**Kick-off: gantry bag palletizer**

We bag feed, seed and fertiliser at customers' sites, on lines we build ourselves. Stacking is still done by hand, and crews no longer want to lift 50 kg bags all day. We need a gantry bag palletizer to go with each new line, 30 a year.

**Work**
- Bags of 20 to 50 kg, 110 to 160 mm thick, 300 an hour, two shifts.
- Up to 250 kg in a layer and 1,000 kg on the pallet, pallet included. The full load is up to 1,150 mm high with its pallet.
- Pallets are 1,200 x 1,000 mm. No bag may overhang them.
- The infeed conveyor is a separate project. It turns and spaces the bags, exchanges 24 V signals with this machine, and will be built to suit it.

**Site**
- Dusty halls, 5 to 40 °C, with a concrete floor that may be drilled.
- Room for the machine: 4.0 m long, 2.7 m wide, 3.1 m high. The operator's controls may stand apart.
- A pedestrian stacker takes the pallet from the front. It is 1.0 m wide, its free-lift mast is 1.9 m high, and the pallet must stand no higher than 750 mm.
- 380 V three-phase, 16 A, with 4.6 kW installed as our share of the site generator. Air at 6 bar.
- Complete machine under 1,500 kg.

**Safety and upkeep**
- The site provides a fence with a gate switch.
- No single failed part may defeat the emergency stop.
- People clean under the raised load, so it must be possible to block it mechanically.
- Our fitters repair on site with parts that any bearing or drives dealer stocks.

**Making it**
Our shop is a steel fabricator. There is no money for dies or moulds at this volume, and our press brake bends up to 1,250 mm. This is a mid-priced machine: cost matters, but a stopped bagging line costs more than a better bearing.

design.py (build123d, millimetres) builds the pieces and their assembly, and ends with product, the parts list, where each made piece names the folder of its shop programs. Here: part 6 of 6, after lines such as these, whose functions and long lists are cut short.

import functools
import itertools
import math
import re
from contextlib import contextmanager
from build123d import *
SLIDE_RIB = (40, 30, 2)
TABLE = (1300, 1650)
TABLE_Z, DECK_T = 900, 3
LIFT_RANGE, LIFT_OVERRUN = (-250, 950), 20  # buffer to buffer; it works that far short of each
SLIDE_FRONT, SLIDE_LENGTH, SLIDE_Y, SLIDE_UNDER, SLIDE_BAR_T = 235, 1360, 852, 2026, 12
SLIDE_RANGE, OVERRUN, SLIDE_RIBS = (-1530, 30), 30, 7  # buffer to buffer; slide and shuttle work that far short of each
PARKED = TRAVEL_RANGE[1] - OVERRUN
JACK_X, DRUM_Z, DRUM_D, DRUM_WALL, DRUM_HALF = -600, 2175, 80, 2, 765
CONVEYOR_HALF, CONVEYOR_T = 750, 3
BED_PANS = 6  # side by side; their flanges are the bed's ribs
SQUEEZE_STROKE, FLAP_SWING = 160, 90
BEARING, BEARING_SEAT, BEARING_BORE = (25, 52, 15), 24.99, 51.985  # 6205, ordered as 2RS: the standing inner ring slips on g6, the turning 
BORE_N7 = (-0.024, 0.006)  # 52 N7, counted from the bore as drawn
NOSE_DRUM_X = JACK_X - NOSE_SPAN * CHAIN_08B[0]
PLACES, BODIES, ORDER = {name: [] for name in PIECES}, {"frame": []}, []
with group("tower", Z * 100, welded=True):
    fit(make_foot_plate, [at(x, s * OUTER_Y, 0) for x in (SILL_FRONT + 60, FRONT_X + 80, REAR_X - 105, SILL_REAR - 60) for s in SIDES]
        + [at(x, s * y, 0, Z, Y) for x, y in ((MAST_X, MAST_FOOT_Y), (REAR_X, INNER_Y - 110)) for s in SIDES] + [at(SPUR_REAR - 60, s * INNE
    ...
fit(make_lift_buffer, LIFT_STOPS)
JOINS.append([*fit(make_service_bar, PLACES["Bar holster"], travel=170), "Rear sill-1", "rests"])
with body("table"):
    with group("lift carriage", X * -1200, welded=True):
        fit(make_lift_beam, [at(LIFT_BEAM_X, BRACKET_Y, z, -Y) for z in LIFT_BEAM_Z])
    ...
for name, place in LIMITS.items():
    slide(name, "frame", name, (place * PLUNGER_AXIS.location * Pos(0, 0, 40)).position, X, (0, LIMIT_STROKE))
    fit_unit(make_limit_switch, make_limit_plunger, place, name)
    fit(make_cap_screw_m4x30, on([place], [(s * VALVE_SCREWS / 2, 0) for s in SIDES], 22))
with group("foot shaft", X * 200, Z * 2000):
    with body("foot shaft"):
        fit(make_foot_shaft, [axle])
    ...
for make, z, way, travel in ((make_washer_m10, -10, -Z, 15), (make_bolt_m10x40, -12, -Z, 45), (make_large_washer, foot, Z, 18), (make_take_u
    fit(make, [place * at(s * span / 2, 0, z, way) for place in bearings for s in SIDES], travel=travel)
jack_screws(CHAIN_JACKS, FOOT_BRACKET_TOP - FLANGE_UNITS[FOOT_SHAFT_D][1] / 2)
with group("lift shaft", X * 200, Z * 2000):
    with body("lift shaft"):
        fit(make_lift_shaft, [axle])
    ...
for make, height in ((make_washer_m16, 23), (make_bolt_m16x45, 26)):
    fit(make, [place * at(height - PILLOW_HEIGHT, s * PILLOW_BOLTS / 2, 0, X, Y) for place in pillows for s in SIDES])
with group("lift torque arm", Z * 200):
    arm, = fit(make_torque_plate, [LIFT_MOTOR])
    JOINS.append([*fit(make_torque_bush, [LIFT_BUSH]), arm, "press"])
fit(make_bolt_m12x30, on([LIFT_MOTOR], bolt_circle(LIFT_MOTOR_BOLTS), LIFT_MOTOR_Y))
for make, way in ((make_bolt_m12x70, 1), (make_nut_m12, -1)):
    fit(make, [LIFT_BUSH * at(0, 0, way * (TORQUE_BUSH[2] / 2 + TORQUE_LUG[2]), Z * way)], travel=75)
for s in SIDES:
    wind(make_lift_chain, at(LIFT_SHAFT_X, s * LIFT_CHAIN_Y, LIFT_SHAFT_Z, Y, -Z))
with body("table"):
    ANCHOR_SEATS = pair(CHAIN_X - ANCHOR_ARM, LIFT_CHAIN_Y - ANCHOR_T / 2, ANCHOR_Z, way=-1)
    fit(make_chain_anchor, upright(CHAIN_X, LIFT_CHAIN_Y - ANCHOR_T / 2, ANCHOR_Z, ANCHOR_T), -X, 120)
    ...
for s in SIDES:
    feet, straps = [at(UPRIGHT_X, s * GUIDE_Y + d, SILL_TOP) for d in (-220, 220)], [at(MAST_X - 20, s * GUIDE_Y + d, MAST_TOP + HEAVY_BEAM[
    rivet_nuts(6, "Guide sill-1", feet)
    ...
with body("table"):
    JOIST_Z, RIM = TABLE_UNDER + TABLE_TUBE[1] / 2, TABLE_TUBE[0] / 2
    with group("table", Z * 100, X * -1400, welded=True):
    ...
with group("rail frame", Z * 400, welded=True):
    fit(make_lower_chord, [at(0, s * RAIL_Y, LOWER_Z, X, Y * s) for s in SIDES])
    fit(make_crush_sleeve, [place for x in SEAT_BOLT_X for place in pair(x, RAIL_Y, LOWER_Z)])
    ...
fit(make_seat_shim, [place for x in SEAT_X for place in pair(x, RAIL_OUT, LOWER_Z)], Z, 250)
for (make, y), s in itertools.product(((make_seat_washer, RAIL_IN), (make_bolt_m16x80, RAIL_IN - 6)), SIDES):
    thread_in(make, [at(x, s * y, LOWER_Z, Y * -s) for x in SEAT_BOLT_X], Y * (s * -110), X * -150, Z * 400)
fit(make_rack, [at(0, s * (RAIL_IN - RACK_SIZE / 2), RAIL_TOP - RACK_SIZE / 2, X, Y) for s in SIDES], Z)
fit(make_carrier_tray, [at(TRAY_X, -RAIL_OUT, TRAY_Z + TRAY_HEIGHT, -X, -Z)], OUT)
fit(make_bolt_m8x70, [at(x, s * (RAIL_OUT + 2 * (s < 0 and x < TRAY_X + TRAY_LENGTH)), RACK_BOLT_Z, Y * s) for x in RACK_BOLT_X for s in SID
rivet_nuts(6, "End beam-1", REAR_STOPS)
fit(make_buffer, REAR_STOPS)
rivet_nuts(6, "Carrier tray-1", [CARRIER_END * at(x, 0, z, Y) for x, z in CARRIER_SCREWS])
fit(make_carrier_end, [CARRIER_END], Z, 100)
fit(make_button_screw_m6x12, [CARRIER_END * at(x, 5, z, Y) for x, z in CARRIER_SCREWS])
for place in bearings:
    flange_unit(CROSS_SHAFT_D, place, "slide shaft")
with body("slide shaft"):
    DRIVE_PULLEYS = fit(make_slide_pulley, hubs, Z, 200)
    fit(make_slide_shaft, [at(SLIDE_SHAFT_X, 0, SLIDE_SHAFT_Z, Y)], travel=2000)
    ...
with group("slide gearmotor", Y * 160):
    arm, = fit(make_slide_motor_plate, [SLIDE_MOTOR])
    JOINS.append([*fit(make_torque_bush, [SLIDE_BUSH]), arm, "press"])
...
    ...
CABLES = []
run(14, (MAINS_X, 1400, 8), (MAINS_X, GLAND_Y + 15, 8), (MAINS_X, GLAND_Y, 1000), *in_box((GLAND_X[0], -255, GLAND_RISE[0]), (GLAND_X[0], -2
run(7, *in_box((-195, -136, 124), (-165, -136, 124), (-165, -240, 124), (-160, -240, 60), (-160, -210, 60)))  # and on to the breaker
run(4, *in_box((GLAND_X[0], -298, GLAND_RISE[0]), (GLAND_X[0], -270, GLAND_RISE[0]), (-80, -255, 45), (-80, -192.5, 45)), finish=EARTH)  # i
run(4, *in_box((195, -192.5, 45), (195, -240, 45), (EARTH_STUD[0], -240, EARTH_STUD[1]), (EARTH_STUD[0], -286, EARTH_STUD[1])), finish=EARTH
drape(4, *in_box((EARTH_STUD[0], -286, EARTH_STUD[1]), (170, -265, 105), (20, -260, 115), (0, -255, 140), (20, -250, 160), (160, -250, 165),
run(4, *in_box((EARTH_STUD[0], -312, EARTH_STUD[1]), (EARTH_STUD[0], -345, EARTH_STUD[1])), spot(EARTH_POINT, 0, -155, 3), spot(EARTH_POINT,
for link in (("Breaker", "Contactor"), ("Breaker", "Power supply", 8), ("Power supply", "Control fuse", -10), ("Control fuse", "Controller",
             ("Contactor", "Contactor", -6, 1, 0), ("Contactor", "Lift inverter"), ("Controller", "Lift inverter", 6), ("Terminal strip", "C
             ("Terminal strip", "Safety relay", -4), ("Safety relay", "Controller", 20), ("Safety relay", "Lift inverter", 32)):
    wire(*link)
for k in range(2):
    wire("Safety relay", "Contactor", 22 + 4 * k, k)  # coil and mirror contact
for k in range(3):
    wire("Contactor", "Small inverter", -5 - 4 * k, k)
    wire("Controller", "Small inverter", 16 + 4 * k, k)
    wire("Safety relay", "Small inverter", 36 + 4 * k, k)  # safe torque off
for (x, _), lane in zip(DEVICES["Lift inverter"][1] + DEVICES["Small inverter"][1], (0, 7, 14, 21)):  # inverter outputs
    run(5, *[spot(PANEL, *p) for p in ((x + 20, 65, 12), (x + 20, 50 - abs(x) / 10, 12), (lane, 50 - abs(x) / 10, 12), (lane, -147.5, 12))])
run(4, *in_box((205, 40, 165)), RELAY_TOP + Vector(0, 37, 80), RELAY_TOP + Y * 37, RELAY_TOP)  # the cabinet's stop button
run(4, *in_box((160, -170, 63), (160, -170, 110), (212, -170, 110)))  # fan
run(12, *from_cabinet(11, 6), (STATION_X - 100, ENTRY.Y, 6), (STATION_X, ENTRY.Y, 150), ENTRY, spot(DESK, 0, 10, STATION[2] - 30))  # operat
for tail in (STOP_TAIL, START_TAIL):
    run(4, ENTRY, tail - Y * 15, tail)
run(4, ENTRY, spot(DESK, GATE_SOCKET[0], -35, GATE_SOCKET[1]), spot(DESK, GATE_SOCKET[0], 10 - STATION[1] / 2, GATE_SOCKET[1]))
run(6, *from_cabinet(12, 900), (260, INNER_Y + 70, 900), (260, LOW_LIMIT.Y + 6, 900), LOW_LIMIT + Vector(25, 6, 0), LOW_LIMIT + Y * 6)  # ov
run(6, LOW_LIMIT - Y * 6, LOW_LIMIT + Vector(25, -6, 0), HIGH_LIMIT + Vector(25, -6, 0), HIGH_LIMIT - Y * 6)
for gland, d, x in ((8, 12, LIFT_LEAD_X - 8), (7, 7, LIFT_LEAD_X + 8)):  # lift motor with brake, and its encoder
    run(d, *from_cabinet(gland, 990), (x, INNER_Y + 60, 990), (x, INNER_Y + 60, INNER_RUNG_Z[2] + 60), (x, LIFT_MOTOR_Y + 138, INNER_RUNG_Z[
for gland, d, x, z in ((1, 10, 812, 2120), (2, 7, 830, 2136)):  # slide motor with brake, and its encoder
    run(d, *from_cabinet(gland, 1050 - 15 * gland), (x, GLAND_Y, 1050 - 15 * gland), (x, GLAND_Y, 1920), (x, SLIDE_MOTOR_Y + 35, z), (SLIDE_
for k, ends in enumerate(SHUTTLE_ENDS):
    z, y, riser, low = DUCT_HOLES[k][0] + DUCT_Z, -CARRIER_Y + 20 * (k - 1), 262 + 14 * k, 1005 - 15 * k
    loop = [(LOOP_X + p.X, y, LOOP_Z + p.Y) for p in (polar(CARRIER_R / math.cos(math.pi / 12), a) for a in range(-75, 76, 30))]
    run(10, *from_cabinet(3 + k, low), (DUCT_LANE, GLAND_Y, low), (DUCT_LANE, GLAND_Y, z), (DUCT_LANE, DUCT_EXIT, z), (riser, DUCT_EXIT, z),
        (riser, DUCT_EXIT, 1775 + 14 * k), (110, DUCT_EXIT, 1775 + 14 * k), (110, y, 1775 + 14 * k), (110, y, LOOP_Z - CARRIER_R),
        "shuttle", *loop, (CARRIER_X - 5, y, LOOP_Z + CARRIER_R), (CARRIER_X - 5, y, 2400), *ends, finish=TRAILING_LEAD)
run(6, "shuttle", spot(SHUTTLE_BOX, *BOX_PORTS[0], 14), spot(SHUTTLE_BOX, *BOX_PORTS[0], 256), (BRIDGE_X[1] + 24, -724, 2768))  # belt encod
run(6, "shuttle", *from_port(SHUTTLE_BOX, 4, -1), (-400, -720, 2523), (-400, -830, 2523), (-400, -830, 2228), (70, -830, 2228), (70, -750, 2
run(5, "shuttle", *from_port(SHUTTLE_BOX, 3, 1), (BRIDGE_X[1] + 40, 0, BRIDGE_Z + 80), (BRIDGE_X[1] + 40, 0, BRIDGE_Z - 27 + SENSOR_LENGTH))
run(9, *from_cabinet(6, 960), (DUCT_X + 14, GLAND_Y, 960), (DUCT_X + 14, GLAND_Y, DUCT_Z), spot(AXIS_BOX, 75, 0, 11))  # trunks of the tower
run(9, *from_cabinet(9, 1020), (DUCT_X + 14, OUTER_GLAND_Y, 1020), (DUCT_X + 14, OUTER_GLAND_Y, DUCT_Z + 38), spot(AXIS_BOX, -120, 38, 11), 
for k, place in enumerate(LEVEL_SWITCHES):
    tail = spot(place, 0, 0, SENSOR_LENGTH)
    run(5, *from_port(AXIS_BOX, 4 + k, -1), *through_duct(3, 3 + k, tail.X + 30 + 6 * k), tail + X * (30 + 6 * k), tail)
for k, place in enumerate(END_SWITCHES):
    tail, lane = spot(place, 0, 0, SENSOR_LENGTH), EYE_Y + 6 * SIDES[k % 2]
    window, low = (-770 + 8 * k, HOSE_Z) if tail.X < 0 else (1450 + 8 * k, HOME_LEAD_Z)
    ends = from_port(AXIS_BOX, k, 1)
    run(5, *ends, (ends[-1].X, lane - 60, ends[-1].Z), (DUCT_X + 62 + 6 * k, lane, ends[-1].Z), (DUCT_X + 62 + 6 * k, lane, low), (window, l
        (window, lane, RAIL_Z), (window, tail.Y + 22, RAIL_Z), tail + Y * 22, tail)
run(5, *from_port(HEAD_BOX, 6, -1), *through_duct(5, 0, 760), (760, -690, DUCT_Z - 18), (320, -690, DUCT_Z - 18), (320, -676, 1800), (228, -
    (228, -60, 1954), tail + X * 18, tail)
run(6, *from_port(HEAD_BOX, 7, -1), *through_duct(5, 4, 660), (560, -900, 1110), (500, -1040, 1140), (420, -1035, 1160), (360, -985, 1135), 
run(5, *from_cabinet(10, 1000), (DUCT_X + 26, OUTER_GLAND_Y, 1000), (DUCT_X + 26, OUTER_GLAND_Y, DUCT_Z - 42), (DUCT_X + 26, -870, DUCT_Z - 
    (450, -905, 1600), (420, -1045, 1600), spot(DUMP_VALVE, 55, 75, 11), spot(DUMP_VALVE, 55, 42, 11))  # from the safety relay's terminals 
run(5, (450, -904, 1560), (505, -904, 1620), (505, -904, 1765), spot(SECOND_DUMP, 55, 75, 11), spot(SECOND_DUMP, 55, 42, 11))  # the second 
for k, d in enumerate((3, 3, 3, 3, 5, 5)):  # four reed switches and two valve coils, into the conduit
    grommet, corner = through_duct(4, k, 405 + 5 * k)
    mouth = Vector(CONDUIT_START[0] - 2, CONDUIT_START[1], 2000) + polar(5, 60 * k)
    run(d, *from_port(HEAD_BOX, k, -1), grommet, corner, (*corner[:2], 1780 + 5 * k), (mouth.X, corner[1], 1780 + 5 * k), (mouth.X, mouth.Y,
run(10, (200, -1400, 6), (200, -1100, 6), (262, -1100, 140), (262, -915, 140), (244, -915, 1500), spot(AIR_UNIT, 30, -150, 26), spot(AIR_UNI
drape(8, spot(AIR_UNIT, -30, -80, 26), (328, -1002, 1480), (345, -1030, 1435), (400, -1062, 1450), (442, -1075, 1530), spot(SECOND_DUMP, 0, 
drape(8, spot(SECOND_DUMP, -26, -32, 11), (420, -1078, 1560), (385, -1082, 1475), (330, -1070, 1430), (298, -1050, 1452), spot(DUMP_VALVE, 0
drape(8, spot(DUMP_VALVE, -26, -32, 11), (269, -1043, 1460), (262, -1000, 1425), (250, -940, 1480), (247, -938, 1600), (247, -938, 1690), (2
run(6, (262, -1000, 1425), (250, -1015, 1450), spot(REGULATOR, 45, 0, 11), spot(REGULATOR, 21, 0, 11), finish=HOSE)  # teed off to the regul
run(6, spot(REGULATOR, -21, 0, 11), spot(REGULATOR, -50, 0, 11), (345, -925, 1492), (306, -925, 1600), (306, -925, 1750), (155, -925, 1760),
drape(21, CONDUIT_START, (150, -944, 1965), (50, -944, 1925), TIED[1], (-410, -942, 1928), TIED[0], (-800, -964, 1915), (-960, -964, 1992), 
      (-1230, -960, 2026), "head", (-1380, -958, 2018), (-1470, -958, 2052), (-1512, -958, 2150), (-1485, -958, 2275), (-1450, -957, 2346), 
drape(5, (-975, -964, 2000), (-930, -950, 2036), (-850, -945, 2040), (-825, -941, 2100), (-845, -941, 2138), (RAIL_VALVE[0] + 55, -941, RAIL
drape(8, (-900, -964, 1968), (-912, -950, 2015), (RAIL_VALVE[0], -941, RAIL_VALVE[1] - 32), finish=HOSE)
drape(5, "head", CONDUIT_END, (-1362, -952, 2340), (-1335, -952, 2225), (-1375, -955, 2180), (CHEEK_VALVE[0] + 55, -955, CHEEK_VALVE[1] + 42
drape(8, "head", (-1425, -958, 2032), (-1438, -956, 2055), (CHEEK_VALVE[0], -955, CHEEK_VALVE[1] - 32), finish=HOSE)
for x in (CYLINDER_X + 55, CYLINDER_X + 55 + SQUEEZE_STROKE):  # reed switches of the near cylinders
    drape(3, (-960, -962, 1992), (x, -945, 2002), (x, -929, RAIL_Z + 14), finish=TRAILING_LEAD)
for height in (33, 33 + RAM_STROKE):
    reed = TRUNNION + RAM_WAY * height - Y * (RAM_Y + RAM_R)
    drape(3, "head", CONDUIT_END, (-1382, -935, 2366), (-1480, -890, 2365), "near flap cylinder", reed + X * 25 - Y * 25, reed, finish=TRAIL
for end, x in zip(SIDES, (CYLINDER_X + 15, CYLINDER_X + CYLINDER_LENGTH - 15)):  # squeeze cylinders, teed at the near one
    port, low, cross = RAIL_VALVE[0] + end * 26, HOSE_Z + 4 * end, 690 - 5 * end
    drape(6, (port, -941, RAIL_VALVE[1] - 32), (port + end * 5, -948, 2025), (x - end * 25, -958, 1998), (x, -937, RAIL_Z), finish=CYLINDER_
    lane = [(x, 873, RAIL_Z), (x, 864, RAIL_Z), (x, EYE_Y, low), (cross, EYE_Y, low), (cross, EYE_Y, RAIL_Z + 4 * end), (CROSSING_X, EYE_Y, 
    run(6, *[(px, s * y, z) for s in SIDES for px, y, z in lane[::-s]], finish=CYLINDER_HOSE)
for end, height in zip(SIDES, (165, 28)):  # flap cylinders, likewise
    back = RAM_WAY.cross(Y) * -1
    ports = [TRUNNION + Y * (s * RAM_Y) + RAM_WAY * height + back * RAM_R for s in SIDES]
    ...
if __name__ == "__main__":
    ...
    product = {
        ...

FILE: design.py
        # Squeeze and flap each have two cylinders; "by" names the near one
        "drives": [
            # 820 N m on sprockets of radius 61, at 16 rpm; 1000 kg ask 705, and the inverter trips if more than 820 lasts. The brake holds four times the loaded table
            {"joint": "lift", "by": ["Lift gearmotor-1", "Lift gearmotor output-1"], "rated": 13400, "peak": 20000, "speed": 100, "brake": True},
            # 5.1 N m x 10 x 0.83 on pulleys of radius 28.6, at 140 rpm; drawing the plate from under 250 kg takes 1020 N at a friction of 0.4, and 1370 at 0.56
            {"joint": "slide", "by": ["Slide gearmotor-1", "Slide gearmotor output-1"], "rated": 1470, "peak": 2200, "speed": 420, "brake": True},
            # 5.1 N m x 7.5 x 0.85 on pinions of radius 36
            {"joint": "travel", "by": ["Travel gearmotor-1", "Travel gearmotor output-1"], "rated": 900, "peak": 1350, "speed": 700, "brake": True},
            # 5.1 N m x 12 x 0.74; 117 rpm is 0.5 m/s on the belt, and it pulls 1080 N, where a whole layer drags 735
            {"joint": "belt drum", "by": ["Belt gearmotor-1", "Belt gearmotor output-1"], "rated": 45, "peak": 67, "speed": 700},
            # two cylinders of 50 bore, on their rod sides, at 4 bar: up to 1130 N reach the bags, 195 under the flap's shaft, and ask 220 N m of it
            {"joint": "squeeze", "by": ["Squeeze cylinder-1", "Squeeze rod-1"], "rated": 1190, "peak": 1320, "speed": 300},
            # two cylinders of 63 bore, at 6 bar, on levers that give 62 at the ends of the swing
            {"joint": "flap", "by": ["Flap cylinder-1", "Flap rod-1"], "rated": 195, "peak": 232, "speed": 180},
        ],
        "tools": [
            {"on": "Conveyor belt-1", "at": [NOSE_DRUM_X, 0, DRUM_Z + DRUM_D / 2 + CONVEYOR_T], "payload_kg": 250},
            {"on": "Slide deck-1", "at": [SLIDE_FRONT + SLIDE_LENGTH / 2, 0, SLIDE_UNDER + SLIDE_RIB[1]], "payload_kg": 250},
            {"on": "Table deck-1", "at": [-TABLE[0] / 2, 0, TABLE_Z], "payload_kg": 1000},
        ],
        # Supply: 380 V three-phase, 16 A, with earth, by gland 0 to the main switch, then the breaker.
        # Earth: terminal strip, cabinet stud, lid, tower; the rails through their bare seats; each motor, and so the shuttle, by its cable's earth core.
        # 380 V drive rail, 14 A: breaker, two contactors in series, four inverters and, through their brake relays, three spring brakes.
        # 24 V rail, fused at 4 A: the power supply, for PLC, touch panel, safety relay, sensors, valves and fan (2.6 A).
        # Safety relay, inputs, in two channels: both stop buttons, the gate switch (operator box, gland 11) and the lift's two overtravel switches (gland 12), in series.
        # Its contacts 1 and 2 each hold one contactor, one dump valve (terminal strip, gland 10) and one safe-torque-off channel of all four inverters; open, they cut the motors, close the brakes and vent all four cylinders.
        # Its contact 3 feeds the PLC's valve outputs. Its signal contact tells the PLC.
        # The start button on the operator box resets it, through both contactors' mirror contacts, so that a welded one bars the start.
        # Table, chains and gears are open, so it runs only inside the site's fence; the operator box stands outside, and the gate switch plugs into it.
        # Lift motor, 5 A, and brake: lift inverter, gland 8, 7 x 1.5 mm2; its encoder: gland 7.
        # Slide motor, 2 A, and brake: small inverter 1, gland 1, 7 x 1 mm2; its encoder: gland 2.
        # Belt motor, 2 A: small inverter 2, gland 3. Travel motor, 2 A, and brake: small inverter 3, gland 5. Both run through duct and carrier.
        # Belt and travel encoders, bag sensor: the shuttle's sensor box, screened cable by gland 4, to their inverters and a PLC input.
        # Four level switches and four end switches: the eight ports of the tower's first sensor box, gland 6, PLC. Over an end switch, slide and shuttle only creep.
        # Four reed switches, two valve coils of 0.13 A: the eight ports of the second, gland 9, PLC.
        # Air, 6 bar: service unit, two dump valves in series, then two hoses in the conduit: one to the flap's 5/2 valve, one by the 4 bar regulator, ordered with back flow so that the squeeze vents through it, to the squeeze's, whose port throttles match both sides.
        # Several cores are drawn as one cable, what runs in the conduit as the conduit, and tees, port fittings and plugs are left out
        "cables": CABLES,
        "order": ORDER,
        "show": [
            {"move": {"lift": LIFT_RANGE[1] - LIFT_OVERRUN, "slide": SLIDE_RANGE[0] + OVERRUN}, "seconds": 1.5},  # table up, slide plate out
            {"move": {"travel": PARKED, "belt drum": 1660}, "seconds": 1.5},  # the shuttle lays a layer as it backs away
            {"move": {"slide": 0}, "seconds": 1},  # the layer is wiped off
            {"move": {"flap": FLAP_SWING}, "seconds": 0.5},
            {"move": {"squeeze": SQUEEZE_STROKE}, "seconds": 0.5},  # and squared
            {"move": {"squeeze": 0}, "seconds": 0.4},
            {"move": {"flap": 0, "lift": 810, "travel": 0}, "seconds": 1.2},  # the table sinks by one layer
        ],
        "carries": [{"on": ["Table deck-1"], "newtons": 9810}, {"on": ["Slide deck-1"], "newtons": 2450}, {"on": [f"Bed pan-{k + 1}" for k in range(BED_PANS)], "newtons": 2450}],
        "tolerances": {name: {"features": [{"at": [0, 0, BEARING[2]], "d": BEARING_BORE, "size": list(BORE_N7)}]} for name in ("Lift roller", "Wheel", "Idler gear", "Drum hub")},
        "stands": False,
        "mounted": [f"Foot plate-{k + 1}" for k in range(len(PLACES["Foot plate"]))],
        "spec": {"grams": 1115000, "volts": 380, "watts": 4600},
    }
